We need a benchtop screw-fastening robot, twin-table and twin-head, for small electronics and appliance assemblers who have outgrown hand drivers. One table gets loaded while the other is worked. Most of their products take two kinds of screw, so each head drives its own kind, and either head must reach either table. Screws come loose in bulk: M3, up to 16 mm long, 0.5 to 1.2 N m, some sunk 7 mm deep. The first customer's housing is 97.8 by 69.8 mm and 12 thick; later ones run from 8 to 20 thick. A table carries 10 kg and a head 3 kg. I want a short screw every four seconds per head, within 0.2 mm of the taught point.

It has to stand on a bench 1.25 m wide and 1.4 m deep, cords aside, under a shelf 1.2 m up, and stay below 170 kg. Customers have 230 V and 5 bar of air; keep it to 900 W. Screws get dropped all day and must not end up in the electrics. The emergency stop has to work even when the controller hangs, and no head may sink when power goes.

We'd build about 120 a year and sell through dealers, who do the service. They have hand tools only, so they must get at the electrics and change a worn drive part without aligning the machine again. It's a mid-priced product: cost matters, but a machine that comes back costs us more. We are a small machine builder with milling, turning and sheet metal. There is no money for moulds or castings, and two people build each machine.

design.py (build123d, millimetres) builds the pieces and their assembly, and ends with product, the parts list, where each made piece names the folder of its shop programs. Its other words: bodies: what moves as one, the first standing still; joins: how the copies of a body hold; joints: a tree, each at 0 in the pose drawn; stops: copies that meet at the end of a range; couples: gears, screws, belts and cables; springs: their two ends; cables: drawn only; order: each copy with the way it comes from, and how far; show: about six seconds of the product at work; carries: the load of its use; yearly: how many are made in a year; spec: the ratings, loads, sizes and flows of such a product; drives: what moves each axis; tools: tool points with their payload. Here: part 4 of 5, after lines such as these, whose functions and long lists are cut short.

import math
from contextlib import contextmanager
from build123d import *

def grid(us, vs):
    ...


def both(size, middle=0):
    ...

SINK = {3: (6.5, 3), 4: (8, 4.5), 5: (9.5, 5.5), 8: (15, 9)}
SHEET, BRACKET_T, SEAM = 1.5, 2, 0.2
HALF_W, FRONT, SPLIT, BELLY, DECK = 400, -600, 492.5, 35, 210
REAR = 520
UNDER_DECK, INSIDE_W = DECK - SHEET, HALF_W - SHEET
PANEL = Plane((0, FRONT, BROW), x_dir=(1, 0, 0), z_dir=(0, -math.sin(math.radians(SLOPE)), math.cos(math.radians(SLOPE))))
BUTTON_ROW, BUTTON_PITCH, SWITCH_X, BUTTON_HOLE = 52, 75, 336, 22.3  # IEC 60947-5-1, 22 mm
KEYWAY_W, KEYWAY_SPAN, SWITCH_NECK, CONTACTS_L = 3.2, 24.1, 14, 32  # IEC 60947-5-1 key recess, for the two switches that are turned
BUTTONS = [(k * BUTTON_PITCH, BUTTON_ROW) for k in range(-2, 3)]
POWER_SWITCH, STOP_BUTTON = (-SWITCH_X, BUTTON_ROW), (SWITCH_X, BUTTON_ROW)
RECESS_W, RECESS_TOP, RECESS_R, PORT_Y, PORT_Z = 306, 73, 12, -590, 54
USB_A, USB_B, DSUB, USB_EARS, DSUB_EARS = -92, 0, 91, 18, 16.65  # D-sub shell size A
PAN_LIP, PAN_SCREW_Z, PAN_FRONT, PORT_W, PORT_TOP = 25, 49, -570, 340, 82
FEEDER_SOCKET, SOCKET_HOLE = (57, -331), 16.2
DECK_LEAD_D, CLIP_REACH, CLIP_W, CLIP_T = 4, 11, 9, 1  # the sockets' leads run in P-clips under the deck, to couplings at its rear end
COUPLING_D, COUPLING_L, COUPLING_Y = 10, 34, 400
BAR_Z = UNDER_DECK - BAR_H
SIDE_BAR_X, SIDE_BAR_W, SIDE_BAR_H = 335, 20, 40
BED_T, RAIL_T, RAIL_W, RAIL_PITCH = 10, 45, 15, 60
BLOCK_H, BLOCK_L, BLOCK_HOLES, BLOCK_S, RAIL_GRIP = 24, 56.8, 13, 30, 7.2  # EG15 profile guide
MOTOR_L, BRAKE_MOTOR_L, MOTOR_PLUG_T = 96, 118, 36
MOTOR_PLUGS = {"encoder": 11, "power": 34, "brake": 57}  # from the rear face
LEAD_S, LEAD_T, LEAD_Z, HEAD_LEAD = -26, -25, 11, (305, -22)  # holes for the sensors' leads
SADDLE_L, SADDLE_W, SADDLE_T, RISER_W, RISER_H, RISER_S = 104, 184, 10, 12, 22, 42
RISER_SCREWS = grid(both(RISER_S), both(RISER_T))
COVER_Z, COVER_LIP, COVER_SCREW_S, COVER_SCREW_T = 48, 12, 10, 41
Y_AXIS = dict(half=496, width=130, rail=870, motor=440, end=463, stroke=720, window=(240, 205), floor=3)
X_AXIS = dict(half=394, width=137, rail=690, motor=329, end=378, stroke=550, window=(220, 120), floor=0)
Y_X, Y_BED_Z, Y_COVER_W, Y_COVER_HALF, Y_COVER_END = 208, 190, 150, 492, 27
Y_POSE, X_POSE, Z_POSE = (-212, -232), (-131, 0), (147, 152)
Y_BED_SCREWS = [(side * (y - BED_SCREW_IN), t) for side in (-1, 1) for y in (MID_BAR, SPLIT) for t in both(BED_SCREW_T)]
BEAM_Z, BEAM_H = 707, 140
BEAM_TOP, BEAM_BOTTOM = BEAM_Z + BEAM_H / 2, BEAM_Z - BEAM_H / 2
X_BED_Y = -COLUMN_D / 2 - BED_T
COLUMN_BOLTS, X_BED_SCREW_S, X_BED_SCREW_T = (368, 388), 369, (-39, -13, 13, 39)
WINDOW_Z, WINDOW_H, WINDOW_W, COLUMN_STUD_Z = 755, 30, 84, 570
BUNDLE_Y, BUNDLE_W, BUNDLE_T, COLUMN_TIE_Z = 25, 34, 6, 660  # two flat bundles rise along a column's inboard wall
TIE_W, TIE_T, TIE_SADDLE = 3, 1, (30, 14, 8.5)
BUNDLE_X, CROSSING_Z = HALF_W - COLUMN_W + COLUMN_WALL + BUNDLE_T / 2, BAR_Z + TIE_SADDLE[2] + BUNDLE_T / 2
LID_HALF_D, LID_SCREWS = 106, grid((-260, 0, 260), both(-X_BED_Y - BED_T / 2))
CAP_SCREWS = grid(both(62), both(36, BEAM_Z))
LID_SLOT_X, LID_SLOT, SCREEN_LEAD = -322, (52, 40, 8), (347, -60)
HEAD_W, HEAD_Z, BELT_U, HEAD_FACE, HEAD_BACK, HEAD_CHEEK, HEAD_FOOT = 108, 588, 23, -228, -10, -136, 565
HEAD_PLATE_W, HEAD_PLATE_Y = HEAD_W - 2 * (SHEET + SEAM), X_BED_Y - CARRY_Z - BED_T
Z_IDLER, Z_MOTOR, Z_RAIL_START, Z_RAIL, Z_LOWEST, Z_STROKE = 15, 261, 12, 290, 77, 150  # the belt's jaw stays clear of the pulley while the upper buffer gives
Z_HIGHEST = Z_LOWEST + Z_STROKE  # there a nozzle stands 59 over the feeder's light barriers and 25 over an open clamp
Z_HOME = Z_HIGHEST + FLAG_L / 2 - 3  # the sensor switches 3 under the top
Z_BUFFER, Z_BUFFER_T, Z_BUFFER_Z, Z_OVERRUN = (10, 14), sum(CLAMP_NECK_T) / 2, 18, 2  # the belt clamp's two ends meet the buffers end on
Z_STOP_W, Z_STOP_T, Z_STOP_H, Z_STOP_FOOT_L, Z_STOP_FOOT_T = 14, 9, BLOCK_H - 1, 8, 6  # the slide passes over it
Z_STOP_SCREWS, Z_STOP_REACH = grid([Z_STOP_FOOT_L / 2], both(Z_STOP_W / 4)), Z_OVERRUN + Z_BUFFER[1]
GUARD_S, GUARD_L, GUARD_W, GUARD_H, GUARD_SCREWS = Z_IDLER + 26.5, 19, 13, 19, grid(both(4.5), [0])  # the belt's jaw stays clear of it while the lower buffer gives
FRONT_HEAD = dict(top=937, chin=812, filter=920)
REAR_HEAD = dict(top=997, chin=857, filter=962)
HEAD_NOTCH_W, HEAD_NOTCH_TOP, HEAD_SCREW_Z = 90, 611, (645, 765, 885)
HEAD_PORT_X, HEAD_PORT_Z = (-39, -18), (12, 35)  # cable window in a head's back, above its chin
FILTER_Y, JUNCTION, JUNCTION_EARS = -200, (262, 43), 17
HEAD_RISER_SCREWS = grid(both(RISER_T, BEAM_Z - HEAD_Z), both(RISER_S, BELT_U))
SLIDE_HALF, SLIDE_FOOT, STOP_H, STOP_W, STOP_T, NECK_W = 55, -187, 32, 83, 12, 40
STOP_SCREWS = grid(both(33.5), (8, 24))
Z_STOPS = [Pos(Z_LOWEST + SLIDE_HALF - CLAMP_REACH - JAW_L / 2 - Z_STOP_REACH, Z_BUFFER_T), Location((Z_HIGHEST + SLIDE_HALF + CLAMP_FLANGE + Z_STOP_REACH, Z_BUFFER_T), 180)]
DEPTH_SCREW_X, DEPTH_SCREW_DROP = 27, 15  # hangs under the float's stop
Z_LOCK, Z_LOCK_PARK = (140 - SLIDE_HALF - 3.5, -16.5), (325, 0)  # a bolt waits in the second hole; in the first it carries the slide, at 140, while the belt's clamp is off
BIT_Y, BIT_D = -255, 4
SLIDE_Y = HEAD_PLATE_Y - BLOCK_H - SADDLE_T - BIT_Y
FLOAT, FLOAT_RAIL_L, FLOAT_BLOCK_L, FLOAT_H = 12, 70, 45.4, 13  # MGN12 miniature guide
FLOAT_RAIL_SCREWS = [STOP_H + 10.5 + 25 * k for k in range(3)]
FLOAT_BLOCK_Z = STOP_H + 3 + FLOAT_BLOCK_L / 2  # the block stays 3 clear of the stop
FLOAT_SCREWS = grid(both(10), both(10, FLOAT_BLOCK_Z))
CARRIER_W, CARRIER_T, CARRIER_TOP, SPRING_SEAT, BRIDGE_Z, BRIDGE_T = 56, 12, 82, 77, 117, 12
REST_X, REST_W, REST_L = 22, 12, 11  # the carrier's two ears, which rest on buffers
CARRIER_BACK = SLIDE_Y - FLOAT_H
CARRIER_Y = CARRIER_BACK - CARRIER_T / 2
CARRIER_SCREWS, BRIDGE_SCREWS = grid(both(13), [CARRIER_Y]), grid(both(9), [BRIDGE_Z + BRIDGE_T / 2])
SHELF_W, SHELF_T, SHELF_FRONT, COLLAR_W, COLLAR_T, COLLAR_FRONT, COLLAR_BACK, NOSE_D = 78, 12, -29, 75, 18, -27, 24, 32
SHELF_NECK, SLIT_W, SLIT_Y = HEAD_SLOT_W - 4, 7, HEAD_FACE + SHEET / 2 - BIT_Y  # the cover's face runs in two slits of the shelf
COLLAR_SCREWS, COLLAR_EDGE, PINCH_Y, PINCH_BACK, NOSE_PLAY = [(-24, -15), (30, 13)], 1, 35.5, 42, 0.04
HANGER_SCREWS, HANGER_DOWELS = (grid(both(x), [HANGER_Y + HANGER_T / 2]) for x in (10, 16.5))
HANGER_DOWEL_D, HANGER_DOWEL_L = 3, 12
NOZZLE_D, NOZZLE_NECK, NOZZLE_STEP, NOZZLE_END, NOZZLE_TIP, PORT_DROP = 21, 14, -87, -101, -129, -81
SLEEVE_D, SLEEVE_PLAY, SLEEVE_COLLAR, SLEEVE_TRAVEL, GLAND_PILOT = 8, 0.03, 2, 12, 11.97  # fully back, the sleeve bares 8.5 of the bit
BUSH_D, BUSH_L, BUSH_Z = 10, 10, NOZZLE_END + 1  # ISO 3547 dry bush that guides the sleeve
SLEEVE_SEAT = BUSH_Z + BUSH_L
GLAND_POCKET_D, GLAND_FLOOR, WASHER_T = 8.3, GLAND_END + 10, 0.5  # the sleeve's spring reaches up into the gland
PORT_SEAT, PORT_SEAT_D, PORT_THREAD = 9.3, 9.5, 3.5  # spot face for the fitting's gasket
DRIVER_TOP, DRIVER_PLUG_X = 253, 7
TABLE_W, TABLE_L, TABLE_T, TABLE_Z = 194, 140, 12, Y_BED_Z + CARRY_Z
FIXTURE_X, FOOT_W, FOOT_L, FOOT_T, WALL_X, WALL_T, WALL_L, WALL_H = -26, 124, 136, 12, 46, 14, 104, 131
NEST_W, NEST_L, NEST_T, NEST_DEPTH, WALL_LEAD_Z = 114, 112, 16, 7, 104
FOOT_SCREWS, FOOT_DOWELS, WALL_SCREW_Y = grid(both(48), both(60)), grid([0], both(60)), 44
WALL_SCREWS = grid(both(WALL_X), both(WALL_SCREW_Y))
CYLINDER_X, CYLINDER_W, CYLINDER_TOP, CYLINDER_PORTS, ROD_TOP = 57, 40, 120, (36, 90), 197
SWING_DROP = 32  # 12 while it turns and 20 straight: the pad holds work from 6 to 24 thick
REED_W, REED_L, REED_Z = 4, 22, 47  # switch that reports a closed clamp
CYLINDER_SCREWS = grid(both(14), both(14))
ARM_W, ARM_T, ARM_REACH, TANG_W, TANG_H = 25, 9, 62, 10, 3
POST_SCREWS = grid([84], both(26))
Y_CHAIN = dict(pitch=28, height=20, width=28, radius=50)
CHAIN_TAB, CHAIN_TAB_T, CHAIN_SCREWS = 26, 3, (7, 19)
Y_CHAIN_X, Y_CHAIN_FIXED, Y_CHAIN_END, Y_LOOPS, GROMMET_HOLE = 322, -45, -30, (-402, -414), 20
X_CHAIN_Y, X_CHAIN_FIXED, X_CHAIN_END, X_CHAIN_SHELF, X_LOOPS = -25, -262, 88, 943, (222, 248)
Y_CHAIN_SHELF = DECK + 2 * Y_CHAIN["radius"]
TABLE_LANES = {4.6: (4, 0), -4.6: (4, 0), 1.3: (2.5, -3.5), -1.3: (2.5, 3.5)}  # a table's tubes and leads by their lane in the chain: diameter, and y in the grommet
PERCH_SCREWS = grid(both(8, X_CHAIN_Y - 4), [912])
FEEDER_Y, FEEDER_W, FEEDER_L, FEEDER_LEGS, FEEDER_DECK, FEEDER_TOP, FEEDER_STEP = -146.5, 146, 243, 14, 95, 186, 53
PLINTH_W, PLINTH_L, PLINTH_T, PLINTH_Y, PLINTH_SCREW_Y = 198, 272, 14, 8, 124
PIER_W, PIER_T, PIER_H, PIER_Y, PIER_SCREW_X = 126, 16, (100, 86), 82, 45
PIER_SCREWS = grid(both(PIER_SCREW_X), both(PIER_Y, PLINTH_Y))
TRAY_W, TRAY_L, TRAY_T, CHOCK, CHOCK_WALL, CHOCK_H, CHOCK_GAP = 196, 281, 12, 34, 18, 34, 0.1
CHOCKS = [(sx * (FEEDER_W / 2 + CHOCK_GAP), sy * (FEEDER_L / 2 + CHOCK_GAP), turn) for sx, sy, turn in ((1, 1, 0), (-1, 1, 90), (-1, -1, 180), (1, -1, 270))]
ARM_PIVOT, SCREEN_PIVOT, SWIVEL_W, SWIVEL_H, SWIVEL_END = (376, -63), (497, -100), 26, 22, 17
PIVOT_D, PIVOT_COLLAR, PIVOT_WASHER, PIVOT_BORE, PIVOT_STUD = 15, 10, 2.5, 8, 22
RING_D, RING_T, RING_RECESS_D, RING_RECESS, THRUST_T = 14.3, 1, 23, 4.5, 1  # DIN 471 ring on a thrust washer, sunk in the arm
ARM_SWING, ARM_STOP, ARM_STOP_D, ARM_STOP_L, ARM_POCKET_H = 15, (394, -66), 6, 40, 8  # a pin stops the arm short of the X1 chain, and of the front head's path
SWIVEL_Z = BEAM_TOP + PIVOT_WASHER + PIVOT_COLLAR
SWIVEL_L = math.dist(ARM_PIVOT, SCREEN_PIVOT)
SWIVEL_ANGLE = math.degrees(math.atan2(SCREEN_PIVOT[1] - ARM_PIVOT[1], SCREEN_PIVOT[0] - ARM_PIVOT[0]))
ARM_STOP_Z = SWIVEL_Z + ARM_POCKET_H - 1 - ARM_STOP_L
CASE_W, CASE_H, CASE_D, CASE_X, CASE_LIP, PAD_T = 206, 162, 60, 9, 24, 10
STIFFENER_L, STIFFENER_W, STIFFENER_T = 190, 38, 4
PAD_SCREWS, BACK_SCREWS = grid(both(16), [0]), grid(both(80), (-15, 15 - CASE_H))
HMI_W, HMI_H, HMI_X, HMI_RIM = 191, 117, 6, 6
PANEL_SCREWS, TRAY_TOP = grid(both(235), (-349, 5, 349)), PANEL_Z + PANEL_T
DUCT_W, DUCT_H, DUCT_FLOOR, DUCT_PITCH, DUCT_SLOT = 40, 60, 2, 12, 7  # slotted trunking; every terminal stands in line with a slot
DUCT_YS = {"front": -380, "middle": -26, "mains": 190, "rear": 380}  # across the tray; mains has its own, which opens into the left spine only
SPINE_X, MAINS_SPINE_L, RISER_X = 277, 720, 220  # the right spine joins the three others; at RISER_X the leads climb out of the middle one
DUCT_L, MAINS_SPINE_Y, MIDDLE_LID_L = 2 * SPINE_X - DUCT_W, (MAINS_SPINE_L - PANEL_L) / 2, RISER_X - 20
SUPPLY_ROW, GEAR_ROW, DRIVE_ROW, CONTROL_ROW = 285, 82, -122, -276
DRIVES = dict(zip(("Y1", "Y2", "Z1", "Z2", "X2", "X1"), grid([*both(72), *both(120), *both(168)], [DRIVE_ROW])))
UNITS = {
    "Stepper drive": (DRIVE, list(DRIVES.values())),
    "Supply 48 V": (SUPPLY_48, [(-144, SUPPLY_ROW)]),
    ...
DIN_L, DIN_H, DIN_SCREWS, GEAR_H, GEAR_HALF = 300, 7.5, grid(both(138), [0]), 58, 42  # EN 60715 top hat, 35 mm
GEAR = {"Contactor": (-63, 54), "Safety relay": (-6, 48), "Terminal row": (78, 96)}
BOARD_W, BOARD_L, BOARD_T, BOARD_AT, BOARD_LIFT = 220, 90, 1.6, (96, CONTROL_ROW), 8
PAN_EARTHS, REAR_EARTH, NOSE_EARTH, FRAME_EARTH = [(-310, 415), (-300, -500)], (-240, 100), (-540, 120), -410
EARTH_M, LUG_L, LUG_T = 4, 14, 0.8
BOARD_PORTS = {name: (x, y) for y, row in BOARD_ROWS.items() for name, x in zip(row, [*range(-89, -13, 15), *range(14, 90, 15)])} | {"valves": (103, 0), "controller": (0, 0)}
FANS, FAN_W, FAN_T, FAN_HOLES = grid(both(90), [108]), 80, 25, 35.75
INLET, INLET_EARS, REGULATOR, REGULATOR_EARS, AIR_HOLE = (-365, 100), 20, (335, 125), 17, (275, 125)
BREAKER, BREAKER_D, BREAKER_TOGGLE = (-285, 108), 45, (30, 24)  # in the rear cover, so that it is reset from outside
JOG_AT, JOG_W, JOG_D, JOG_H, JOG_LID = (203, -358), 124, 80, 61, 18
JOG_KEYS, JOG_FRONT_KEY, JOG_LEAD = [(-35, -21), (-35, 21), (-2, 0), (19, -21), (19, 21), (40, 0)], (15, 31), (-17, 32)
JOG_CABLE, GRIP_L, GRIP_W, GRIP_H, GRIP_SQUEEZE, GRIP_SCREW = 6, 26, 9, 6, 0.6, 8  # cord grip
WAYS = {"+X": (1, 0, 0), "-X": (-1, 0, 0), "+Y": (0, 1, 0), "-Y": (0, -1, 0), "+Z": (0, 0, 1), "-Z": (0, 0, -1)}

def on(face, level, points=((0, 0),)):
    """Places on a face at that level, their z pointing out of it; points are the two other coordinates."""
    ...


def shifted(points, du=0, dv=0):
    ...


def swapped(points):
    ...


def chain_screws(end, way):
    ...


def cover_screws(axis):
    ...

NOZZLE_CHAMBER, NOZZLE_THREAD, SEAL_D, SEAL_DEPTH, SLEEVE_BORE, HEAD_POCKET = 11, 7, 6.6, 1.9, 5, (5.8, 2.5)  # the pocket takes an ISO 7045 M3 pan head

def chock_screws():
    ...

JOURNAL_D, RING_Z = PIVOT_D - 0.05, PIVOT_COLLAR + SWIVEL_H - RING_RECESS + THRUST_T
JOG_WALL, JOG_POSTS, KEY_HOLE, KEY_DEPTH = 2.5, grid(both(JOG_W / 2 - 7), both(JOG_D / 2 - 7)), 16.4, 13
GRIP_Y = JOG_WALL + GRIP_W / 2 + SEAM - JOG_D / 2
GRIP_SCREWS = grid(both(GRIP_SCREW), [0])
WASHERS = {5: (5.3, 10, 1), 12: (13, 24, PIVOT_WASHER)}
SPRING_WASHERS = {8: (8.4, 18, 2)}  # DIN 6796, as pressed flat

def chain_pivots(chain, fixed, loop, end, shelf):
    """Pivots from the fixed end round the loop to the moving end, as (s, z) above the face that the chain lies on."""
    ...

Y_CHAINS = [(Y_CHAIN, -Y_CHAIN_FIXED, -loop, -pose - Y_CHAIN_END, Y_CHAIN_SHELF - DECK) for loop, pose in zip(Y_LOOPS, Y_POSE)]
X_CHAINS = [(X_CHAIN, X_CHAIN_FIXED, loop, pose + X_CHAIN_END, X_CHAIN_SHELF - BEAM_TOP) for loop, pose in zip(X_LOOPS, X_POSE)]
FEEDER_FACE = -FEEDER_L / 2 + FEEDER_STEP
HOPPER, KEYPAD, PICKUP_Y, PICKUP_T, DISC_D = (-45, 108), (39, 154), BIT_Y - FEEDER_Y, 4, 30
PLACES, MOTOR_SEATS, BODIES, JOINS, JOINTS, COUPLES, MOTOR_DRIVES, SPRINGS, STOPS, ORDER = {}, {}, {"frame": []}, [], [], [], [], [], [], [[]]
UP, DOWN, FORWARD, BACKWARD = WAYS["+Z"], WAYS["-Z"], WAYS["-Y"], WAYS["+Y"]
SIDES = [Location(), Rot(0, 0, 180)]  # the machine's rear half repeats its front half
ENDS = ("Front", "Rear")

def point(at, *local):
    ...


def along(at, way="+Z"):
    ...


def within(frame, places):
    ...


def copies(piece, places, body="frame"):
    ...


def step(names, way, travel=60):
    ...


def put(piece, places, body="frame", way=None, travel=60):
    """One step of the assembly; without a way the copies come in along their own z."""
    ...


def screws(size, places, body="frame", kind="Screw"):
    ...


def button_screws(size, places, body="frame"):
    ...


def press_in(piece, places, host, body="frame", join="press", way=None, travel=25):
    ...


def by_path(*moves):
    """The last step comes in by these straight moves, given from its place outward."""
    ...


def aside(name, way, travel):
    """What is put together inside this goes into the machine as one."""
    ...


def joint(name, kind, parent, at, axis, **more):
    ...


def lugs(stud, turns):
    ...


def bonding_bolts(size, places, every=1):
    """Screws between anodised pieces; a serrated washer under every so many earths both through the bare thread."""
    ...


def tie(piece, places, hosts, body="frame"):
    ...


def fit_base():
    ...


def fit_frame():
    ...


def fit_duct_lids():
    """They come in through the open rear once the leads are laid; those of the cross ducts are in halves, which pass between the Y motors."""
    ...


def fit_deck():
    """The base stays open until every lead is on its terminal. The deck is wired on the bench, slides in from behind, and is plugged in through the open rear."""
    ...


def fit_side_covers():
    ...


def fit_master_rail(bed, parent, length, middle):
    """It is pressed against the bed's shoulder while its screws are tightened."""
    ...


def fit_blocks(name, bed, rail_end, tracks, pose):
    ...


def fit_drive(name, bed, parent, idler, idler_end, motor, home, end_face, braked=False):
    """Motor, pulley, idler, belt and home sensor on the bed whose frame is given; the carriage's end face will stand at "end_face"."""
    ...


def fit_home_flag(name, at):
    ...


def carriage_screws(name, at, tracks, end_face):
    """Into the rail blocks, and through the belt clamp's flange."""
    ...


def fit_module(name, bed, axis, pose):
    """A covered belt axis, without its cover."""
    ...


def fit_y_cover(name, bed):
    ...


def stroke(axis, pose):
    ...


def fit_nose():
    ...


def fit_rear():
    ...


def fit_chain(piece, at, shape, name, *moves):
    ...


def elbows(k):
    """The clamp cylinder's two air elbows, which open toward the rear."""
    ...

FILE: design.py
def fit_table(k):
    name, out, table = f"Y{k + 1}", (-1, 1)[k], TABLES[k]
    top = table * Pos(0, 0, TABLE_T)
    cylinder, fixture, swing = top * Pos(CYLINDER_X, 0, 0), top * Pos(FIXTURE_X, 0, 0), f"clamp {k + 1}"
    with aside(f"table {k + 1}", UP, 60):
        plate = put("Table", table, name)
        press_in("Dowel 5x20", within(fixture, on("+Z", -10, FOOT_DOWELS)), plate, name)
        with aside(f"chain bracket {k + 1}", UP, 60):
            bracket = put("Y chain bracket", top, name)
            nuts = on("-Z", Y_CHAIN_SHELF - BRACKET_T, grid([out * Y_CHAIN_X], chain_screws(Y_POSE[k] + Y_CHAIN_END, 1)))
            press_in("Clinch nut M4", nuts, bracket, name)
        button_screws("M4x8", within(top, on("+Z", BRACKET_T, POST_SCREWS)), name)
        with aside(f"cylinder {k + 1}", UP, 100):
            parts = copies("Clamp cylinder", cylinder, name) + copies("Clamp rod", cylinder, swing)
            step(parts + copies("Clamp switch", cylinder, name), UP)
            put("Air elbow", elbows(k), name, travel=20)
        screws("M5x16", within(table, on("-Z", SINK[5][1], shifted(CYLINDER_SCREWS, CYLINDER_X))), name)
    screws("M5x35", within(table, on("+Z", TABLE_T - SINK[5][1], swapped(RISER_SCREWS))), name)
    with aside(f"fixture {k + 1}", UP, 60):
        put("Fixture foot", fixture, name)
        put("Fixture wall", within(fixture, on("+Z", FOOT_T, grid(both(WALL_X), [0]))), name)
        screws("M4x16", within(fixture, on("-Z", SINK[4][1], WALL_SCREWS)), name)
    screws("M5x16", within(fixture, on("+Z", FOOT_T - SINK[5][1], FOOT_SCREWS)), name)
    nest = fixture * Pos(0, 0, FOOT_T + WALL_H)
    with aside(f"nest {k + 1}", UP, 40):
        put("Fixture nest", nest, name)
        put("Part sensor", nest * Pos(0, 0, NEST_T - NEST_DEPTH - 2), name)
        put("Thin nut M6", within(nest, on("-Z", 0)), name)
    screws("M4x20", within(nest, on("+Z", NEST_T - SINK[4][1], WALL_SCREWS)), name)
    arm = Pos(point(cylinder, 0, 0, ROD_TOP))
    put("Clamp arm", arm, swing)
    put("Spring washer", arm * Pos(0, 0, ARM_T), swing)
    screws("M8x20", arm * Pos(0, 0, ARM_T + SPRING_WASHERS[8][2]), swing)  # 15 N m, with threadlocker
    put("Clamp pad", within(arm, on("-Z", 0, [(0, ARM_REACH)])), swing, travel=10)
    chain, root = fit_chain(f"{name} chain", Y_CHAIN_FRAMES[k], Y_CHAINS[k], name, (0, -80, 0), (0, 0, 10), (out * 150, 0, 0))
    joint(name, "slide", "frame", root, BACKWARD, range=stroke(Y_AXIS, Y_POSE[k]), flexes=chain, after={"jog box": JOG_LIFT})
    joint(swing, "screw", name, point(cylinder), (0, 0, out), range=[0, 90], pitch=-out * 4 * SWING_DROP)
    MOTOR_DRIVES.append({"joint": swing, "by": parts, "rated": 1.5, "peak": 2.8, "speed": 180})


def fit_pedestal(k):
    at, feeder = SIDES[k] * Pos(0, FEEDER_Y, DECK), FEEDERS[k]
    tray = feeder * Pos(0, 0, -TRAY_T)
    with aside(f"pedestal {k + 1}", UP, 60):
        put("Pedestal foot", at * Pos(0, PLINTH_Y, 0))
        put(f"{ENDS[k]} pedestal wall", within(at, on("+Z", PLINTH_T, grid([0], both(PIER_Y, PLINTH_Y)))))
        screws("M5x20", within(at, on("-Z", SINK[5][1], PIER_SCREWS)))
    in_slots = within(at, on("+Z", PLINTH_T, grid([0], both(PLINTH_SCREW_Y, PLINTH_Y))))
    put("Washer M5", in_slots)
    screws("M5x20", [washer * Pos(0, 0, WASHERS[5][2]) for washer in in_slots])
    seat = put("Feeder tray", tray)
    screws("M5x20", within(tray, on("+Z", TRAY_T - SINK[5][1], PIER_SCREWS)))
    put("Corner block", [feeder * Location((x, y, 0), (0, 0, turn)) for x, y, turn in CHOCKS])
    screws("M5x40", [feeder * Pos(0, 0, CHOCK_H - SINK[5][1]) * hole for hole in chock_screws()])
    return seat


def fit_feeder(k, seat):
    feeder = FEEDERS[k]
    keypad = feeder * Pos(KEYPAD[0], FEEDER_FACE, KEYPAD[1])
    parts = [
        ("Feeder case", feeder), ("Feeder side", within(feeder, on("+Z", 0, grid(both(FEEDER_W / 2 - 1.5), [0])))), ("Feeder lid", feeder), ("Feeder track", feeder),
        ("Feeder disc", feeder * Pos(0, PICKUP_Y + DISC_D / 2 - 1, FEEDER_DECK + PICKUP_T - 3)), ("Feeder brush", feeder * Pos(0, 0, FEEDER_DECK + 46)),
        ("Feeder light barrier", within(feeder, on("+Z", FEEDER_DECK, grid(both(32), [PICKUP_Y])))), ("Feeder keypad", keypad), ("Feeder display", keypad * Pos(0, -0.8, 8)),
        ("Feeder key", within(keypad, on("-Y", -0.8, grid((-17, -3, 17), [-12])))),
    ]
    JOINS.append([step([name for piece, places in parts for name in copies(piece, places)], UP), seat, "rests"])
    by_path((0, 0, CHOCK_H - FEEDER_LEGS + 3), point(SIDES[k], 0, -FEEDER_L - 100, 0))
    put("Round plug", SIDES[k] * Pos(*FEEDER_SOCKET, DECK + 2))


def fit_beam():
    put("Beam floor", Pos(0, 0, BEAM_BOTTOM), way=DOWN, travel=30)
    button_screws("M4x8", on("-Z", BEAM_BOTTOM, LID_SCREWS))
    with aside("beam lid", UP, 40):
        lid = put("Beam lid", Pos(0, 0, BEAM_TOP))
        press_in("Clinch nut M4", [side * at for side in SIDES for at in on("-Z", BEAM_TOP - SHEET, grid(chain_screws(X_CHAIN_FIXED, -1), [X_CHAIN_Y]))], lid)
        put("Grommet", Pos(*SCREEN_LEAD, BEAM_TOP))
        put("Edge grommet", [side * Pos(LID_SLOT_X, X_CHAIN_Y, BEAM_TOP) for side in SIDES])
    button_screws("M4x8", on("+Z", BEAM_TOP, LID_SCREWS))
    for side in SIDES:
        put("Beam cap", side * Plane((HALF_W, 0, BEAM_Z), x_dir=BACKWARD, z_dir=(1, 0, 0)).location)
        button_screws("M4x8", within(side, on("+X", HALF_W + SHEET, CAP_SCREWS)))


def fit_head(k):
    x, z, floating = f"X{k + 1}", f"Z{k + 1}", f"float {k + 1}"
    head, word, home, bed, tool = HEADS[k], ENDS[k], HEAD_FRAMES[k], Z_BEDS[k], TOOLS[k]
    outward, slide = along(home, "-Y"), bed * Pos(Z_POSE[k], 0, 0)
    with aside(f"head {k + 1}", outward, 160):
        put(f"{word} head plate", bed, x)
        fit_master_rail(bed, x, Z_RAIL, Z_RAIL_START + Z_RAIL / 2)
        junction = bed * Pos(*JUNCTION, -BED_T) * Rot(180, 0, 0)
        put("Junction box", junction, x)
        screws("M3x8", within(junction, on("+Z", 3, grid(both(JUNCTION_EARS), [6]))), x)
        fit_drive(z, bed, x, Z_IDLER, 0, Z_MOTOR, Z_HOME, Z_POSE[k] + SLIDE_HALF, braked=True)
        put("Nip guard", bed * Pos(GUARD_S, 0, 0), x)
        screws("M3x20", within(bed, on("+Z", GUARD_H - SINK[3][1], shifted(GUARD_SCREWS, GUARD_S))), x)
    screws("M5x35", within(bed, on("+Z", -SINK[5][1], HEAD_RISER_SCREWS)), x)
    fit_blocks(z, bed, Z_RAIL_START + Z_RAIL, [RAIL_T], Z_POSE[k])
    for stop in within(bed, Z_STOPS):
        put("Z stop", stop, x)
        screws("M3x12", within(stop, on("+Z", Z_STOP_FOOT_T, Z_STOP_SCREWS)), x)
        put("Z buffer", within(stop, on("+X", 0, [(0, Z_BUFFER_Z)])), x, travel=12)
    screws("M5x50", within(bed, on("+Z", 0, [Z_LOCK_PARK])), x, "Bolt")  # threaded to its head; kept here for a change of belt

    with aside(f"slide {k + 1}", outward, 40):
        put("Z slide", slide * Pos(0, 0, BLOCK_H), z)
        fit_home_flag(z, slide)
        upright = lambda height: tool * Plane((0, SLIDE_Y, height), x_dir=UP, z_dir=FORWARD).location
        put("Float rail", upright(FLOAT_RAIL_SCREWS[1]), z)
        screws("M3x12", within(tool, on("-Y", SLIDE_Y - 3.5, grid([0], FLOAT_RAIL_SCREWS))), z)
        put("Float block", upright(FLOAT_BLOCK_Z), floating, DOWN, 90)
        put("Float stop", tool * Pos(0, SLIDE_Y, 0), z, outward)
        rest = put("Z buffer", within(tool, on("+Z", STOP_H, grid(both(REST_X), [SLIDE_Y - STOP_T / 2]))), z, travel=12)
        put("Spring bridge", tool * Pos(0, CARRIER_Y, BRIDGE_Z), z, outward)
        screws("M4x12", within(tool, on("+Y", SLIDE_Y + SADDLE_T - SINK[4][1], STOP_SCREWS + BRIDGE_SCREWS)), z)
        screws("M5x25", within(tool, on("-Z", -DEPTH_SCREW_DROP, [(DEPTH_SCREW_X, SLIDE_Y - STOP_T / 2)])), z)  # set with threadlocker
    carriage_screws(z, slide, [RAIL_T], SLIDE_HALF)
    carrier = put("Float carrier", tool * Pos(0, CARRIER_Y, 0), floating, outward)
    screws("M3x12", within(tool, on("-Y", CARRIER_BACK - CARRIER_T + SINK[3][1], FLOAT_SCREWS)), floating)
    spring = put("Float spring", tool * Pos(0, CARRIER_Y, SPRING_SEAT), floating, outward, 30)
    guide = screws("M5x40", tool * Pos(0, CARRIER_Y, BRIDGE_Z + BRIDGE_T), z, "Bolt")  # threaded to its head

    with aside(f"head cover {k + 1}", UP, 400):
        cover = put(f"{word} head cover", home, x)
        cheeks = [press_in(f"{word} {kind} cheek", home * Pos(u, 0, 0), cover, x, "weld", along(home, way))  # TIG corner seams, ground flush
                  for kind, u, way in (("chain", HEAD_W / 2 - SHEET, "+X"), ("tube", -HEAD_W / 2, "-X"))]
        press_in("Clinch nut M4", within(home, on("-X", HEAD_W / 2 - SHEET, PERCH_SCREWS)), cheeks[0], x)
        press_in("Clinch nut M5", within(home, on("+X", SHEET - HEAD_W / 2, [(FILTER_Y, head["filter"])])), cheeks[1], x)
    for side, face in ((-1, "-X"), (1, "+X")):
        button_screws("M4x8", within(home, on(face, side * HEAD_W / 2, grid([HEAD_PLATE_Y + BED_T / 2], HEAD_SCREW_Z))), x)
    if head is REAR_HEAD:
        press_in("Edge strip", home * Pos(SILL), cover, x, "clamp")
        by_path((0, 0, 6), point(SIDES[k], 0, 20, 0))
        tie("Cable tie", home * Pos(SILL), [cover], x)
    put("Vacuum filter", within(home, on("-X", -HEAD_W / 2, [(FILTER_Y, head["filter"])]))[0] * Rot(0, 0, 180), x)
    with aside(f"head chain bracket {k + 1}", along(home, "+X"), 30):
        bracket = put("X chain bracket", home * Pos(HEAD_W / 2, X_CHAIN_Y, X_CHAIN_SHELF), x)
        press_in("Clinch nut M4", within(home, on("-Z", X_CHAIN_SHELF - BRACKET_T, grid(chain_screws(X_CHAIN_END, -1), [X_CHAIN_Y]))), bracket, x)
    button_screws("M4x8", within(home, on("+X", HEAD_W / 2 + BRACKET_T, PERCH_SCREWS)), x)

    chain, root = fit_chain(f"{x} chain", X_CHAIN_FRAMES[k], X_CHAINS[k], x)
    if head is FRONT_HEAD:
        tie("Chain tie", home * Pos(X_CHAIN_END - CHAIN_TAB + TIE_W / 2, X_CHAIN_Y, X_CHAIN_SHELF - BRACKET_T), [bracket], x)
    joint(x, "slide", "frame", root, along(home, "+X"), range=stroke(X_AXIS, X_POSE[k]), flexes=chain, after={z: RAISED[z]})
    joint(z, "slide", x, point(slide), UP, range=[Z_LOWEST - Z_POSE[k], RAISED[z]], after=CLEAR_BELOW[k])
    joint(floating, "slide", z, point(tool, 0, SLIDE_Y, FLOAT_BLOCK_Z), UP, range=[0, FLOAT])
    STOPS.extend([{"joint": floating, "at": 0, "between": [carrier, rest]}, {"joint": floating, "at": FLOAT, "between": [carrier, guide]}])
    SPRINGS.append({"copy": spring, "from": [floating, point(tool, 0, CARRIER_Y, SPRING_SEAT)], "to": [z, point(tool, 0, CARRIER_Y, BRIDGE_Z)]})

def fit_tool(k):
    """Screwdriver and nozzle on their shelf."""
    floating, sleeve, spindle, tool = f"float {k + 1}", f"sleeve {k + 1}", f"spindle {k + 1}", TOOLS[k]
    with aside(f"nozzle {k + 1}", along(tool, "-Y"), 100):
        put("Driver shelf", tool, floating)
        with aside(f"nozzle bracket {k + 1}", DOWN, 20):
            bracket = put("Nozzle bracket", tool, floating)
            press_in("Dowel 3x12", within(tool, on("+Z", -HANGER_DOWEL_L / 2, HANGER_DOWELS)), bracket, floating)
        screws("M4x16", within(tool, on("+Z", SHELF_T - SINK[4][1], HANGER_SCREWS)), floating)
        clamp = put("Driver clamp", tool * Pos(0, 0, SHELF_T), floating)
        screws("M5x25", within(tool, on("-Z", 0, COLLAR_SCREWS[:1])), floating)  # finger-tight, until the driver's nose has centred the clamp
        with aside(f"nozzle body {k + 1}", DOWN, 20):
            body = put("Nozzle body", tool, floating)
            bush = press_in("Dry bush", tool * Pos(0, 0, BUSH_Z), body, floating, travel=35)
            tube = put("Nozzle sleeve", tool, sleeve)
            return_spring = put("Sleeve spring", tool * Pos(0, 0, SLEEVE_SEAT + SLEEVE_COLLAR), sleeve)
            put("Small washer", tool * Pos(0, 0, GLAND_FLOOR - WASHER_T), floating)
            put("O-ring", tool * Pos(0, 0, GLAND_FLOOR + SEAL_DEPTH / 2), floating)
            put("Air fitting", within(tool, on("-X", -PORT_SEAT, [(0, PORT_DROP)])), floating)
        gland = put("Nozzle gland", tool, floating, UP, 20)
        parts = copies("Screwdriver", tool, floating) + copies("Bit", tool, spindle)
        step(parts + copies("Driver lever", tool, floating) + copies("Driver switch", tool, floating), UP, 180)
        screws("M5x25", within(tool, on("+X", SHELF_NECK / 2, [(PINCH_Y, SHELF_T + COLLAR_T / 2)])), floating)
        screws("M5x25", within(tool, on("-Z", 0, COLLAR_SCREWS[1:])), floating)  # after the pinch screw, so that the slit can close
    screws("M5x20", within(tool, on("-Z", 0, CARRIER_SCREWS)), floating)
    JOINS.append([clamp, parts[0], "clamp"])
    put("Round plug", tool * Pos(DRIVER_PLUG_X, 0, DRIVER_TOP + 8), floating)
    joint(sleeve, "slide", floating, point(tool, 0, 0, SLEEVE_SEAT), UP, range=[0, SLEEVE_TRAVEL])
    joint(spindle, "hinge", floating, point(tool), DOWN)
    MOTOR_DRIVES.append({"joint": spindle, "by": parts, "rated": 0.4, "peak": 1.6, "speed": 6000})
    STOPS.extend([{"joint": sleeve, "at": 0, "between": [tube, bush]}, {"joint": sleeve, "at": SLEEVE_TRAVEL, "between": [tube, gland]}])
    SPRINGS.append({"copy": return_spring, "from": [sleeve, point(tool, 0, 0, SLEEVE_SEAT + SLEEVE_COLLAR)], "to": [floating, point(tool, 0, 0, GLAND_FLOOR - WASHER_T)]})


def fit_screen():
    put("Washer M12", Pos(*ARM_PIVOT, BEAM_TOP))
    post = put("Pivot pin", Pos(*ARM_PIVOT, BEAM_TOP + PIVOT_WASHER))
    stop = press_in("Dowel 6x40", Pos(*ARM_STOP, ARM_STOP_Z), "Column-1")
    arm = Location((*ARM_PIVOT, SWIVEL_Z), (0, 0, SWIVEL_ANGLE))
    swivel = put("Screen arm", arm, "screen arm")
    with aside("screen", DOWN, 40):
        case = put("Screen case", CASE, "screen")
        press_in("Clinch nut M4", within(CASE, on("-Y", CASE_D / 2 - SHEET, shifted(BACK_SCREWS, CASE_X))), case, "screen")
        by_path((0, -15, 0), (CASE_W, 0, 0))
        press_in("Screen stiffener", CASE * Pos(0, 0, -SHEET), case, "screen", "weld")
        by_path((0, 0, -CASE_H / 2), (0, CASE_D, 0))
        for x, way in ((CASE_X - CASE_W / 2, "-X"), (CASE_X + CASE_W / 2 - SHEET, "+X")):
            press_in("Screen side", CASE * Pos(x, 0, 0), case, "screen", "weld", WAYS[way])  # TIG corner seams, ground flush
        put("Screen pad", CASE, "screen")
        button_screws("M4x12", within(CASE, on("-Z", -SHEET - STIFFENER_T, PAD_SCREWS)), "screen")
        by_path((0, 0, -CASE_H / 2), (0, CASE_D, 0))
        hanger = put("Pivot pin", CASE * Pos(0, 0, PAD_T), "screen")
        put("Thin nut M12x1", within(CASE, on("-Z", -SHEET - STIFFENER_T)), "screen")
        by_path((0, 0, -CASE_H / 2), (0, CASE_D, 0))
        face = within(CASE, on("-Y", -CASE_D / 2, [(HMI_X, -CASE_H / 2)]))[0]
        step([name for piece in ("Touch screen", "Screen face", "Screen glass") for name in copies(piece, face, "screen")], FORWARD)
        for side, drop in zip(SIDES, (-10, 10)):
            put("Screen clip", face * side, "screen")
            by_path((0, 38, 0), (0, 0, drop), (0, CASE_D, 0))
        put("Screen back", CASE * Pos(CASE_X, CASE_D / 2, 0), "screen", BACKWARD)
        button_screws("M4x8", within(CASE, on("+Y", CASE_D / 2 + SHEET, shifted(BACK_SCREWS, CASE_X))), "screen")
    brakes = []
    for x, pin, body in ((0, post, "frame"), (SWIVEL_L, hanger, "screen")):
        floor = arm * Pos(x, 0, SWIVEL_H - RING_RECESS)
        put("Thrust washer", floor, "screen arm")
        press_in("Retaining ring", floor * Pos(0, 0, THRUST_T), pin, body, "snap")
        brakes.append(screws("M4x5", within(arm, on("-Y", -JOURNAL_D / 2 - 5, [(x, SWIVEL_H / 2)])), "screen arm", "Friction screw"))
    joint("screen arm", "hinge", "frame", [*ARM_PIVOT, SWIVEL_Z], UP, range=[0, ARM_SWING], holds_by=[brakes[0], post])
    joint("screen", "hinge", "screen arm", [*SCREEN_PIVOT, SWIVEL_Z], UP, range=[-150, 120], holds_by=[brakes[1], hanger], after={"screen arm": ARM_SWING})
    STOPS.extend({"joint": "screen arm", "at": end, "between": [swivel, stop]} for end in (0, ARM_SWING))


def fit_jog_box():
    lid = JOG * Pos(0, 0, JOG_H - JOG_LID)

    def keys(seats):
        step(copies("Jog key", seats, "jog box") + copies("Jog key cap", seats, "jog box"), along(seats[0]), 20)
        for seat in seats:
            put("Panel nut M16", within(seat, on("-Z", -JOG_WALL)), "jog box", travel=14)

    with aside("jog box", UP, 80):
        put("Jog box", JOG, "jog box")
        grip = JOG * Pos(JOG_LEAD[0], GRIP_Y, JOG_LEAD[1])
        put("Cord clamp", grip, "jog box")
        put("Tapping screw 2.9x13", within(grip, on("+Z", GRIP_H, GRIP_SCREWS)), "jog box")
        keys(within(JOG, on("-Y", -JOG_D / 2, [JOG_FRONT_KEY])))
        with aside("jog lid", UP, 30):
            put("Jog lid", lid, "jog box")
            keys(within(lid, on("+Z", JOG_LID, JOG_KEYS)))
        put("Tapping screw 2.9x19", within(lid, on("+Z", 11, JOG_POSTS)), "jog box")
    put("D-sub plug", on("-Y", PORT_Y - 7, [(DSUB, PORT_Z)]))
    joint("jog box", "slide", "frame", point(JOG), UP, range=[0, JOG_LIFT], loose=True)


HEADS = (FRONT_HEAD, REAR_HEAD)
JOG_LIFT, CLEAR_BELOW = 300, ({"Y1": -Y_POSE[0]}, {"X2": -X_POSE[0]})  # a head goes right down only where no fixture or feeder stands under it
RAISED = {f"Z{k + 1}": Z_HIGHEST - pose for k, pose in enumerate(Z_POSE)}
FEEDERS = [side * Pos(0, FEEDER_Y, DECK + PLINTH_T + height + TRAY_T) for side, height in zip(SIDES, PIER_H)]
SILL = Vector(sum(HEAD_PORT_X) / 2, HEAD_BACK - SHEET / 2, REAR_HEAD["chin"] + HEAD_PORT_Z[0])
Y_BEDS = [Pos(x, 0, Y_BED_Z) * Rot(0, 0, 90) for x in both(Y_X)]
TABLES = [Pos(x, y, TABLE_Z) * side for x, y, side in zip(both(Y_X), Y_POSE, SIDES[::-1])]
X_BEDS = [side * Pos(0, X_BED_Y, BEAM_Z) * Rot(90, 0, 0) for side in SIDES]
HEAD_FRAMES = [side * Pos(x, 0, 0) for side, x in zip(SIDES, X_POSE)]
Z_BEDS = [home * Plane((BELT_U, HEAD_PLATE_Y, HEAD_Z), x_dir=UP, z_dir=FORWARD).location for home in HEAD_FRAMES]
TOOLS = [home * Pos(0, BIT_Y, HEAD_Z + z + SLIDE_FOOT) for home, z in zip(HEAD_FRAMES, Z_POSE)]
Y_CHAIN_FRAMES = [Pos(x, 0, DECK) * Rot(0, 0, -90) for x in both(Y_CHAIN_X)]
X_CHAIN_FRAMES = [side * Pos(0, X_CHAIN_Y, BEAM_TOP) for side in SIDES]
CASE = Pos(*SCREEN_PIVOT, SWIVEL_Z - PIVOT_COLLAR - PAD_T)
JOG = Pos(*JOG_AT, Y_BED_Z + COVER_Z)
EARTHS = {
    "mains": (Pos(*PAN_EARTHS[0], BELLY + SHEET), (90, -90, 0)),
    "pan": (Pos(*PAN_EARTHS[1], BELLY + SHEET), (90, -90)),
    "rear": (on("-Y", REAR - SHEET, [REAR_EARTH])[0], [-90]),
    "nose": (on("+X", -INSIDE_W, [NOSE_EARTH])[0], [0]),
}
COUPLINGS = on("+Y", COUPLING_Y + 12, grid(both(FEEDER_SOCKET[0]), [UNDER_DECK - CLIP_T - COUPLING_D / 2]))
FRAME_LUG = Pos(-SIDE_BAR_X, FRAME_EARTH, BAR_Z + LUG_T)


def fit_machine():
    fit_base()
    fit_frame()
    fit_side_covers()
    for k, bed in enumerate(Y_BEDS):
        with aside(f"Y{k + 1} module", UP, 150):
            fit_module(f"Y{k + 1}", bed, Y_AXIS, Y_POSE[k])
        bonding_bolts("M5x12", within(bed, on("+Z", -SINK[5][1], Y_BED_SCREWS)), 8)
    fit_nose()
    for k, bed in enumerate(Y_BEDS):
        fit_y_cover(f"Y{k + 1}", bed)
        fit_table(k)
    for k, bed in enumerate(X_BEDS):
        with aside(f"X{k + 1} module", along(bed), 120):
            fit_module(f"X{k + 1}", bed, X_AXIS, X_POSE[k])
        bonding_bolts("M6x20", within(bed, on("+Z", 0, grid(both(X_BED_SCREW_S), X_BED_SCREW_T))), 8)
        put("X cover", bed * Pos(0, 0, COVER_Z))
        button_screws("M4x8", within(bed, on("+Z", COVER_Z, cover_screws(X_AXIS))))
    fit_beam()
    fit_head(0)
    fit_head(1)
    fit_screen()
    fit_duct_lids()
    trays = fit_deck()
    fit_rear()
    for k, tray in enumerate(trays):
        fit_feeder(k, tray)
        fit_tool(k)
    fit_jog_box()


fit_machine()


# ---------------------------------------------------------------- cables and tubes

CABLES = []
MAINS, FLEX, SIGNAL, EARTH, TUBE = "#8a8d90 rubber", "black rubber", "#3b5f8f rubber", "#9ab52a rubber", "#e9ece6 plastic"
EXIT_Z, RISER_Z, CHAIN_LANE = TRAY_TOP + 46, TRAY_TOP + 90, 6  # leads leave a duct's slots at EXIT_Z, and turn outboard over it at RISER_Z
MAINS_MOUTH = MAINS_SPINE_Y + MAINS_SPINE_L / 2
SERVICE_LOOP = [(-SPINE_X, MAINS_MOUTH, 75), (-SPINE_X, 345, 75), (-370, 345, 40), (-370, 385, 40), (-SPINE_X, 385, INLET[1])]  # slack to lay the rear cover down
HEAD_SIDE, UNDER_HEAD, MOTOR_BELLY = HEAD_W / 2 + 7, 790, 820
OUT_OF_CHAIN = ([(33, 0, 971), (HEAD_SIDE, -44, 955)], [(66, 0, 960), (63, -4, 1000), (HEAD_SIDE, -44, 1000)])
OVER_HEAD = ([(58, -13, 962), (30, -60, 980), (0, -110, 982), (-30, -160, 968), (-61, -200, 962)], [(66, -13, 960), (64, -15, 1003), (-5, -90, 1036), (-55, -165, 1034), (-61, -200, 1008)])
INTO_REAR_HEAD = [(83, -19, 959.5), (58, HEAD_BACK + 3.5, 975), *(tuple(SILL + offset) for offset in ((6.5, 5.4, 4), (-13.5, -11.3, 3.5)))]
VACUUM_LOOP = ([(-98, -202, 905), (-165, -212, 818), (-226, -225, 710)], [(-102, -205, 950), (-38, -330, 810), (-38, -380, 650), (-80, -330, 550)])
DRIVER_LOOP = [(HEAD_SIDE, -81, 925), (98, -105, 890), (120, -145, 862), (108, -200, 892), (62, -242, 905)]
SCREEN_LOOP = [(*SCREEN_LEAD, 830), (385, -70, 866), (450, -85, 858), (*SCREEN_PIVOT, 842), (*SCREEN_PIVOT, SWIVEL_Z + SWIVEL_H)]
FEEDER_LEAD = [(46, -268, 356), (52, -296, 350), (88, -312, 312), (92, -322, 283), (*FEEDER_SOCKET, 276)]
JOG_LOOP = [(186, -430, 270), (208, -480, 246), (252, -612, 185), (284, -655, 125), (304, -655, 40), (262, -700, 3), (200, -758, 3), (145, -785, 3), (112, -755, 3), (98, -705, 20), (DSUB, -675, PORT_Z)]


def laid(d, *stretches, bend=3.2):
    """Points along straight runs, given as (body, corners); each corner is rounded to so many diameters, or as far as its runs allow."""
    bodies = [body for body, corners in stretches for _ in corners]
    points = [Vector(*c) for _, corners in stretches for c in corners]
    runs = [b - a for a, b in zip(points, points[1:])]
    wanted = [0, *(bend * d * math.tan(math.radians(a.get_angle(b)) / 2) for a, b in zip(runs, runs[1:])), 0]
    room = [min(1, (run.length - 0.5) / max(a + b, 0.1)) for run, a, b in zip(runs, wanted, wanted[1:])]
    marks = [(bodies[0], points[0], runs[0])]
    for k in range(1, len(runs)):
        reach = wanted[k] * min(room[k - 1], room[k])
        if reach > 0.2:
            marks += [(bodies[k - 1], points[k] - runs[k - 1].normalized() * reach, runs[k - 1]), (bodies[k], points[k] + runs[k].normalized() * reach, runs[k])]
    marks.append((bodies[-1], points[-1], runs[-1]))
    kept = [marks[0], *(a for a, b in zip(marks[1:], marks[2:]) if min((b[1] - a[1]).length, (a[1] - points[0]).length) > 1), marks[-1]]
    return [[body, [round(v, 2) for v in at], [round(v, 4) for v in way.normalized()]] for body, at, way in kept]


def cable(d, finish, through):
    CABLES.append({"d": d, "finish": finish, "through": through})


def seen_from(frame, points):
    return [point(frame, *p) for p in points]


# A "way" is the corners of a lead from a duct outward: through a slot, over the open top, or out of a spine's end.


def slot_near(x):
    return DUCT_PITCH * round(x / DUCT_PITCH)


def terminal(unit, k, side, u=0, height=14):
    """On a unit's front (-1) or rear (1) face."""
    size, spots = UNITS[unit]
    return [(spots[k][0] + u, spots[k][1] + side * size[1] / 2, TRAY_TOP + height)]


def on_top(unit, u=0, v=0):
    size, [(x, y)] = UNITS[unit]
    return (x + u, y + v, TRAY_TOP + size[2])


def drive_terminal(axis, lead):
    return terminal("Stepper drive", list(DRIVES).index(axis), 1, *{"supply": (0, 22), "step": (0, 42), "power": (DUCT_PITCH, 22), "encoder": (DUCT_PITCH, 42)}[lead])


def controller_terminal(k):
    return terminal("Motion controller", 0, -1, DUCT_PITCH * (k - 5))


def rail_terminal(gear, k, side, tier=0):
    """Mains is wired from the rear (1), and 24 V from the front (-1)."""
    x, width = GEAR[gear]
    return [(x - width / 2 + DUCT_PITCH * (k + 0.5), GEAR_ROW + side * GEAR_HALF, TRAY_TOP + 24 + 16 * tier)]


def port(name, pole=0):
    """The rear row's leads pass over the front row's."""
    (x, y), board = shifted([BOARD_PORTS[name]], *BOARD_AT)[0], TRAY_TOP + BOARD_LIFT + BOARD_T
    z = board + (34 if y > CONTROL_ROW else 20)
    return [(slot_near(x) + pole, DUCT_YS["front"] + DUCT_W, z), (x + pole, y, z), (x + pole, y, board)]


def ducted(d, start, end):
    """Corners from one way's far end, through the ducts, to the other's. A thick lead keeps near a duct's middle, where it has room to bend."""
    across, level = (-1) ** len(CABLES) * (DUCT_W / 2 + 1 - 3 * d), TRAY_TOP + 10 + 6 * (len(CABLES) // 2 % 7)
    ducts = [min(DUCT_YS.values(), key=lambda y: abs(y - way[0][1])) if abs(way[0][0]) < DUCT_L / 2 else None for way in (start, end)]
    spine, halves = (-SPINE_X if DUCT_YS["mains"] in ducts else SPINE_X) + across, []
    for ((x, y, z), *onward), duct in zip((start, end), ducts):
        if duct is None or ducts[0] == ducts[1] and start[0][0] == end[0][0]:
            halves.append([(x, y, z), *onward])
        else:
            junction = [(spine, duct + across, level)] * (ducts[0] != ducts[1])
            gate = [(x, duct + across, level), (x, duct + across, z)] if z > TRAY_TOP + DUCT_H else [(x, duct + across, z), (x, y, z)]
            halves.append([*junction, *gate, *onward])
    return halves[0][::-1] + halves[1]


def lead(d, finish, start, end):
    cable(d, finish, laid(d, ("frame", ducted(d, start, end))))


def link(d, finish, start, end):
    """A short bow between the tops of two neighbours."""
    z = max(start[2], end[2]) + 4 * d
    cable(d, finish, laid(d, ("frame", [start, (*start[:2], z), (*end[:2], z), end])))


def up_column(side, out, y):
    """Out of the middle duct, through the tie on a side bar, and into the hollow column, against its inboard wall."""
    corners = seen_from(side, [(out * x, y, CROSSING_Z) for x in (SPINE_X + 10, BUNDLE_X)])
    return [(math.copysign(RISER_X + abs(y) - BUNDLE_Y, corners[0][0]), DUCT_YS["middle"], RISER_Z), *corners]


def through_chain(d, finish, fixed_part, frame, shape, lane, body, moving_part, bend=12):
    """Up to a chain's fixed end, round its loop, and on from its moving end."""
    chain, fixed, loop, *_ = shape
    links = seen_from(frame, [(p.X, lane, p.Y) for p in chain_pivots(*shape) if p.X > loop - 2 * chain["pitch"] or p.Y > chain["height"]])
    entry = point(frame, fixed + chain["pitch"], lane, chain["height"] / 2)
    cable(d, finish, laid(d, ("frame", [*fixed_part, entry])) + laid(d, (body, links[:-1] + moving_part[0][1]), *moving_part[1:], bend=bend))


def behind_panel(at, depth, x):
    """From the ducts' front at x, under the first cross bar and into the back of a panel switch; the outer ones are reached round a side bar's end."""
    back = Vector(*point(PANEL.location, *at, -depth))
    near, knee = (back - PANEL.z_dir * reach for reach in (20, (back.Z - EXIT_Z) / PANEL.z_dir.Z))
    corners = [(x, knee.Y, EXIT_Z), (x, near.Y, near.Z), tuple(near)] if abs(back.X) > SPINE_X else [tuple(knee)]
    return [(x, DUCT_YS["front"] - DUCT_W, EXIT_Z), *corners, tuple(back)]


def out_of_lug(lug):
    return seen_from(lug, [(LUG_L + reach, 0, 2) for reach in (14, 0)])


def wire_earth():
    x, z = INLET
    (inlet, row, bond), (to_frame, to_nose), (cover,), (nose,) = ([out_of_lug(lug) for lug in lugs(*earth)] for earth in EARTHS.values())
    frame = out_of_lug(FRAME_LUG)
    cable(3, EARTH, laid(3, ("frame", [to_frame[1], (to_frame[1][0], FRAME_EARTH, to_frame[1][2]), (to_frame[1][0], *frame[1][1:]), frame[1]])))
    turn = [(x0, nose[1][1], z0) for x0, z0 in ((to_nose[1][0], to_nose[1][2]), (to_nose[1][0], PORT_TOP), (nose[1][0], PORT_TOP))]
    cable(3, EARTH, laid(3, ("frame", [to_nose[1], *turn, nose[1]])))
    behind_post = [(u, REAR - 57, v) for u, v in ((x - 9, z - 10), (inlet[1][0], z - 10), inlet[1][::2])]
    cable(3, EARTH, laid(3, ("frame", [(x - 9, REAR - 45, z - 10), *behind_post, inlet[1]])))
    into_spine = [(u, MAINS_MOUTH + 15, v) for u, v in ((-SPINE_X - 10, 66), (row[1][0], 66), row[1][::2])]
    lead(3, EARTH, rail_terminal("Terminal row", 2, 1), [(-SPINE_X - 10, MAINS_MOUTH, 66), *into_spine, row[1]])
    cable(3, EARTH, laid(3, ("frame", [bond[1], (cover[0][0], *bond[0][1:]), (cover[0][0], 480, bond[0][2]), (cover[0][0], 480, cover[0][2]), *cover])))


def wire_supplies():
    to_switch, from_switch = (behind_panel((POWER_SWITCH[0] + dx, BUTTON_ROW + dx), SWITCH_NECK + CONTACTS_L, dx / 2 - SPINE_X) for dx in (6, -6))
    line, load = ((u, REAR - SHEET - BREAKER_D, INLET[1]) for u in both(8, BREAKER[0]))
    cable(7, MAINS, laid(7, ("frame", [(INLET[0], REAR - 45, INLET[1]), *((u, 412, INLET[1]) for u in (INLET[0], line[0])), line])))
    lead(6, MAINS, [*SERVICE_LOOP, load], to_switch)
    lead(6, MAINS, rail_terminal("Terminal row", 0, 1), from_switch)
    lead(6, MAINS, rail_terminal("Terminal row", 1, 1), rail_terminal("Contactor", 3, 1))
    lead(6, MAINS, rail_terminal("Terminal row", 3, 1), terminal("Supply 24 V", 0, -1, -60))
    lead(6, MAINS, rail_terminal("Contactor", 1, 1), terminal("Supply 48 V", 0, -1, 0, 24))
    lead(5, FLEX, terminal("Supply 24 V", 0, 1, 48), rail_terminal("Terminal row", 4, -1))
    lead(4, FLEX, rail_terminal("Terminal row", 5, -1), controller_terminal(0))
    lead(4, FLEX, rail_terminal("Terminal row", 6, -1), port("supply"))
    lead(3, FLEX, rail_terminal("Terminal row", 7, -1), rail_terminal("Safety relay", 3, -1))
    for k in (0, 1):  # the contactor's coil and its mirror contact
        lead(3, FLEX, rail_terminal("Safety relay", k, -1), rail_terminal("Contactor", k, -1))
    lead(4, FLEX, rail_terminal("Safety relay", 2, -1), port("stop relay"))
    lead(3, SIGNAL, rail_terminal("Safety relay", 0, -1, 1), controller_terminal(1))
    lead(5, FLEX, rail_terminal("Safety relay", 1, -1, 1), behind_panel(STOP_BUTTON, SWITCH_NECK + CONTACTS_L, SPINE_X))
    lead(3, FLEX, rail_terminal("Safety relay", 2, -1, 1), behind_panel((BUTTONS[2][0], BUTTON_ROW - 5), 40, DUCT_PITCH))
    for k, (x, z) in enumerate(FANS):
        u = slot_near(x + 15)
        lead(3, FLEX, rail_terminal("Terminal row", 6 + k, -1, 1), [(u, 430, EXIT_Z), (u, 465, z + 37), (u, REAR - SHEET - FAN_T, z + 37)])
    for k, axis in enumerate(DRIVES):
        lead(5, FLEX, terminal("Supply 48 V", 0, 1, DUCT_PITCH * (k + 2), 24), drive_terminal(axis, "supply"))
        lead(4, SIGNAL, controller_terminal(2 + k), drive_terminal(axis, "step"))


def wire_controls():
    link(8, SIGNAL, on_top("Motion controller", 72), port("controller")[-1])
    lead(5, SIGNAL, port("valves"), terminal("Valve bank", 0, 1, 0, 36))
    for name, (u, v) in zip(("Y1 start", "Y1 stop", "reset", "Y2 start", "Y2 stop"), BUTTONS):
        for pole, finish in ((-1, SIGNAL), (1, FLEX)):
            lead(2, finish, port(name, 1.25 * pole), behind_panel((u + 4 * pole, v), 40, slot_near(u) + 1.25 * pole))
    for k, (x, y) in enumerate(((USB_B, PORT_Y + SHEET + 30), (DSUB, PORT_Y + 8))):
        lead(5, SIGNAL, controller_terminal(8 + k), [(slot_near(x), DUCT_YS["front"] - DUCT_W, TRAY_TOP + 14), (x, y + 40, PORT_Z), (x, y, PORT_Z)])
    lead(3, SIGNAL, port("dump valve"), terminal("Dump valve", 0, 1, 0, 36))
    link(8, TUBE, on_top("Dump valve"), on_top("Valve bank"))
    inlet, (x, z) = on_top("Dump valve", 0, 28), AIR_HOLE
    cable(8, TUBE, laid(8, ("frame", [inlet, (*inlet[:2], RISER_Z), (x, 400, RISER_Z), (x, 470, z), (x, REAR + 30, z), (REGULATOR[0] - 23, REAR + 30, REGULATOR[1])])))
    y = 2 * CHAIN_LANE - BUNDLE_Y
    beam = ducted(5, controller_terminal(10), [*up_column(SIDES[0], 1, y), (BUNDLE_X, y, WINDOW_Z), (*SCREEN_LEAD, WINDOW_Z), (*SCREEN_LEAD, 780)])
    case = seen_from(CASE, [(0, 0, (HMI_H - CASE_H) / 2 - HMI_RIM)])
    cable(5, FLEX, laid(5, ("frame", beam)) + laid(5, ("frame", [(*SCREEN_LEAD, 785), *SCREEN_LOOP[:2]]), ("screen", SCREEN_LOOP[2:] + case), bend=20))
    (u, v), pins = JOG_KEYS[2], JOG_H - KEY_DEPTH  # the cable's cores part at the middle key
    for pole, finish in ((-1.5, SIGNAL), (1.5, FLEX)):
        ends = [[(x, y + pole, pins - 8), (x, y + pole, pins)] for x, y in JOG_KEYS[:2] + JOG_KEYS[3:]]
        ends.append([(JOG_FRONT_KEY[0] + pole, y, JOG_FRONT_KEY[1]) for y in (-14, KEY_DEPTH - JOG_D / 2)])
        for (x, y, z), end in ends:
            start = (u + (x - u) / 8, v + (y - v) / 8 + pole)
            cable(1.4, finish, laid(1.4, ("jog box", seen_from(JOG, [(*start, pins), (*start, z), (x, y, z), end]))))
    inner, grip, wall, outer = seen_from(JOG, [(JOG_LEAD[0], y - JOG_D / 2, JOG_LEAD[1]) for y in (24, 6, 0, -14)])
    inside = laid(JOG_CABLE, ("jog box", [point(JOG, u, v, pins - 2), inner, grip]))
    cable(JOG_CABLE, FLEX, inside + laid(JOG_CABLE, ("jog box", [wall, outer, JOG_LOOP[0]]), ("frame", [*JOG_LOOP[1:], (DSUB, PORT_Y - 53, PORT_Z)]), bend=40))


def home_lead(bed, home, hole):
    """From behind a bed, through its hole and into the side of the home sensor."""
    way = math.copysign(1, hole[0] - home)
    return seen_from(bed, [(*hole, -BED_T - 20), (*hole, LEAD_Z), (hole[0] - way * 20, LEAD_T, LEAD_Z), (home + way * 3.2, LEAD_T, LEAD_Z)])


def motor_plug(axis, length, name, reach):
    return seen_from(MOTOR_SEATS[axis], [(0, MOTOR_PLUG_T + t, MOTOR_PLUGS[name] - BED_T - length) for t in (reach, 0)])


def wire_table(k):
    axis, out, bed, home = f"Y{k + 1}", (-1, 1)[k], Y_BEDS[k], -Y_AXIS["stroke"] / 2
    for name, d, x in (("power", 6, 120), ("encoder", 5, 132)):
        lead(d, FLEX, drive_terminal(axis, name), [(out * x, Y_AXIS["motor"], EXIT_Z), *motor_plug(axis, MOTOR_L, name, 20)])
    sensor = home_lead(bed, home, (home + LEAD_S, LEAD_T))
    lead(3, FLEX, port(f"{axis} home"), [*((slot_near(sensor[0][0]), DUCT_YS["front"] - DUCT_W, z) for z in (EXIT_Z, RISER_Z)), *sensor])

    def to_table(d, finish, start, lane, *onward):
        x, y, z = out * Y_CHAIN_X + lane, Y_POSE[k], Y_CHAIN_SHELF + Y_CHAIN["height"] / 2
        rise = [(out * RISER_X + lane, DUCT_YS["middle"], RISER_Z), (x - out * 16, lane, BAR_Z), (x, TABLE_LANES[lane][1], UNDER_DECK - 15), (x, TABLE_LANES[lane][1], DECK + Y_CHAIN["height"] / 2)]
        through_chain(d, finish, ducted(d, start, rise), Y_CHAIN_FRAMES[k], Y_CHAINS[k], lane, axis, [(axis, [(x, y + onward[0], z), *onward[1:]])])

    for elbow, lane, reach in zip(elbows(k), (4.6 * out, -4.6 * out), (70, 50)):
        x, y, z = point(elbow, 0, 16, 8.5)
        to_table(4, TUBE, terminal("Valve bank", 0, 1, out * 18 + math.copysign(6, lane), 36), lane, reach, (x, Y_POSE[k] + reach, z), (x, y, z))
    wall_z, inner, behind = TABLE_T + FOOT_T + WALL_LEAD_Z, FIXTURE_X - WALL_X - WALL_T - 6, out * 62
    sensor = [(Y_CHAIN_X - Y_X - 20, behind, 27), (inner, behind, 27), (inner, 0, 60), (inner, 0, wall_z - 16), (inner, 0, wall_z), (FIXTURE_X, 0, wall_z), (FIXTURE_X, 0, wall_z + 12)]
    to_table(2.5, FLEX, port(f"{axis} part"), 1.3, 62, *seen_from(TABLES[k], sensor))
    groove = CYLINDER_X - CYLINDER_W / 2 + REED_W / 2
    reed = [(Y_CHAIN_X - Y_X - 20, out * 56, 30), (groove - 7, out * 56, 30), (groove - 7, 0, 30), (groove, 0, 48), (groove, 0, TABLE_T + REED_Z)]
    to_table(2.5, FLEX, port(f"{axis} clamp"), -1.3, 56, *seen_from(TABLES[k], reed))

def wire_beam(k):
    axis, side, bed, home = f"X{k + 1}", SIDES[k], X_BEDS[k], -X_AXIS["stroke"] / 2
    for name, d, y in (("power", 6, -BUNDLE_Y - CHAIN_LANE), ("encoder", 5, -BUNDLE_Y)):
        plug = motor_plug(axis, MOTOR_L, name, 20)
        lead(d, FLEX, drive_terminal(axis, name), [*up_column(side, 1, y), point(side, BUNDLE_X, y, plug[0][2]), *plug])
    sensor, y = home_lead(bed, home, (home + LEAD_S, LEAD_T)), BUNDLE_Y + 2 * CHAIN_LANE
    over_motor = seen_from(side, [(-BUNDLE_X, y, WINDOW_Z), (-X_AXIS["motor"], y, WINDOW_Z)])
    lead(3, FLEX, port(f"{axis} home"), [*up_column(side, -1, y), *over_motor, (*sensor[0][:2], WINDOW_Z), *sensor])
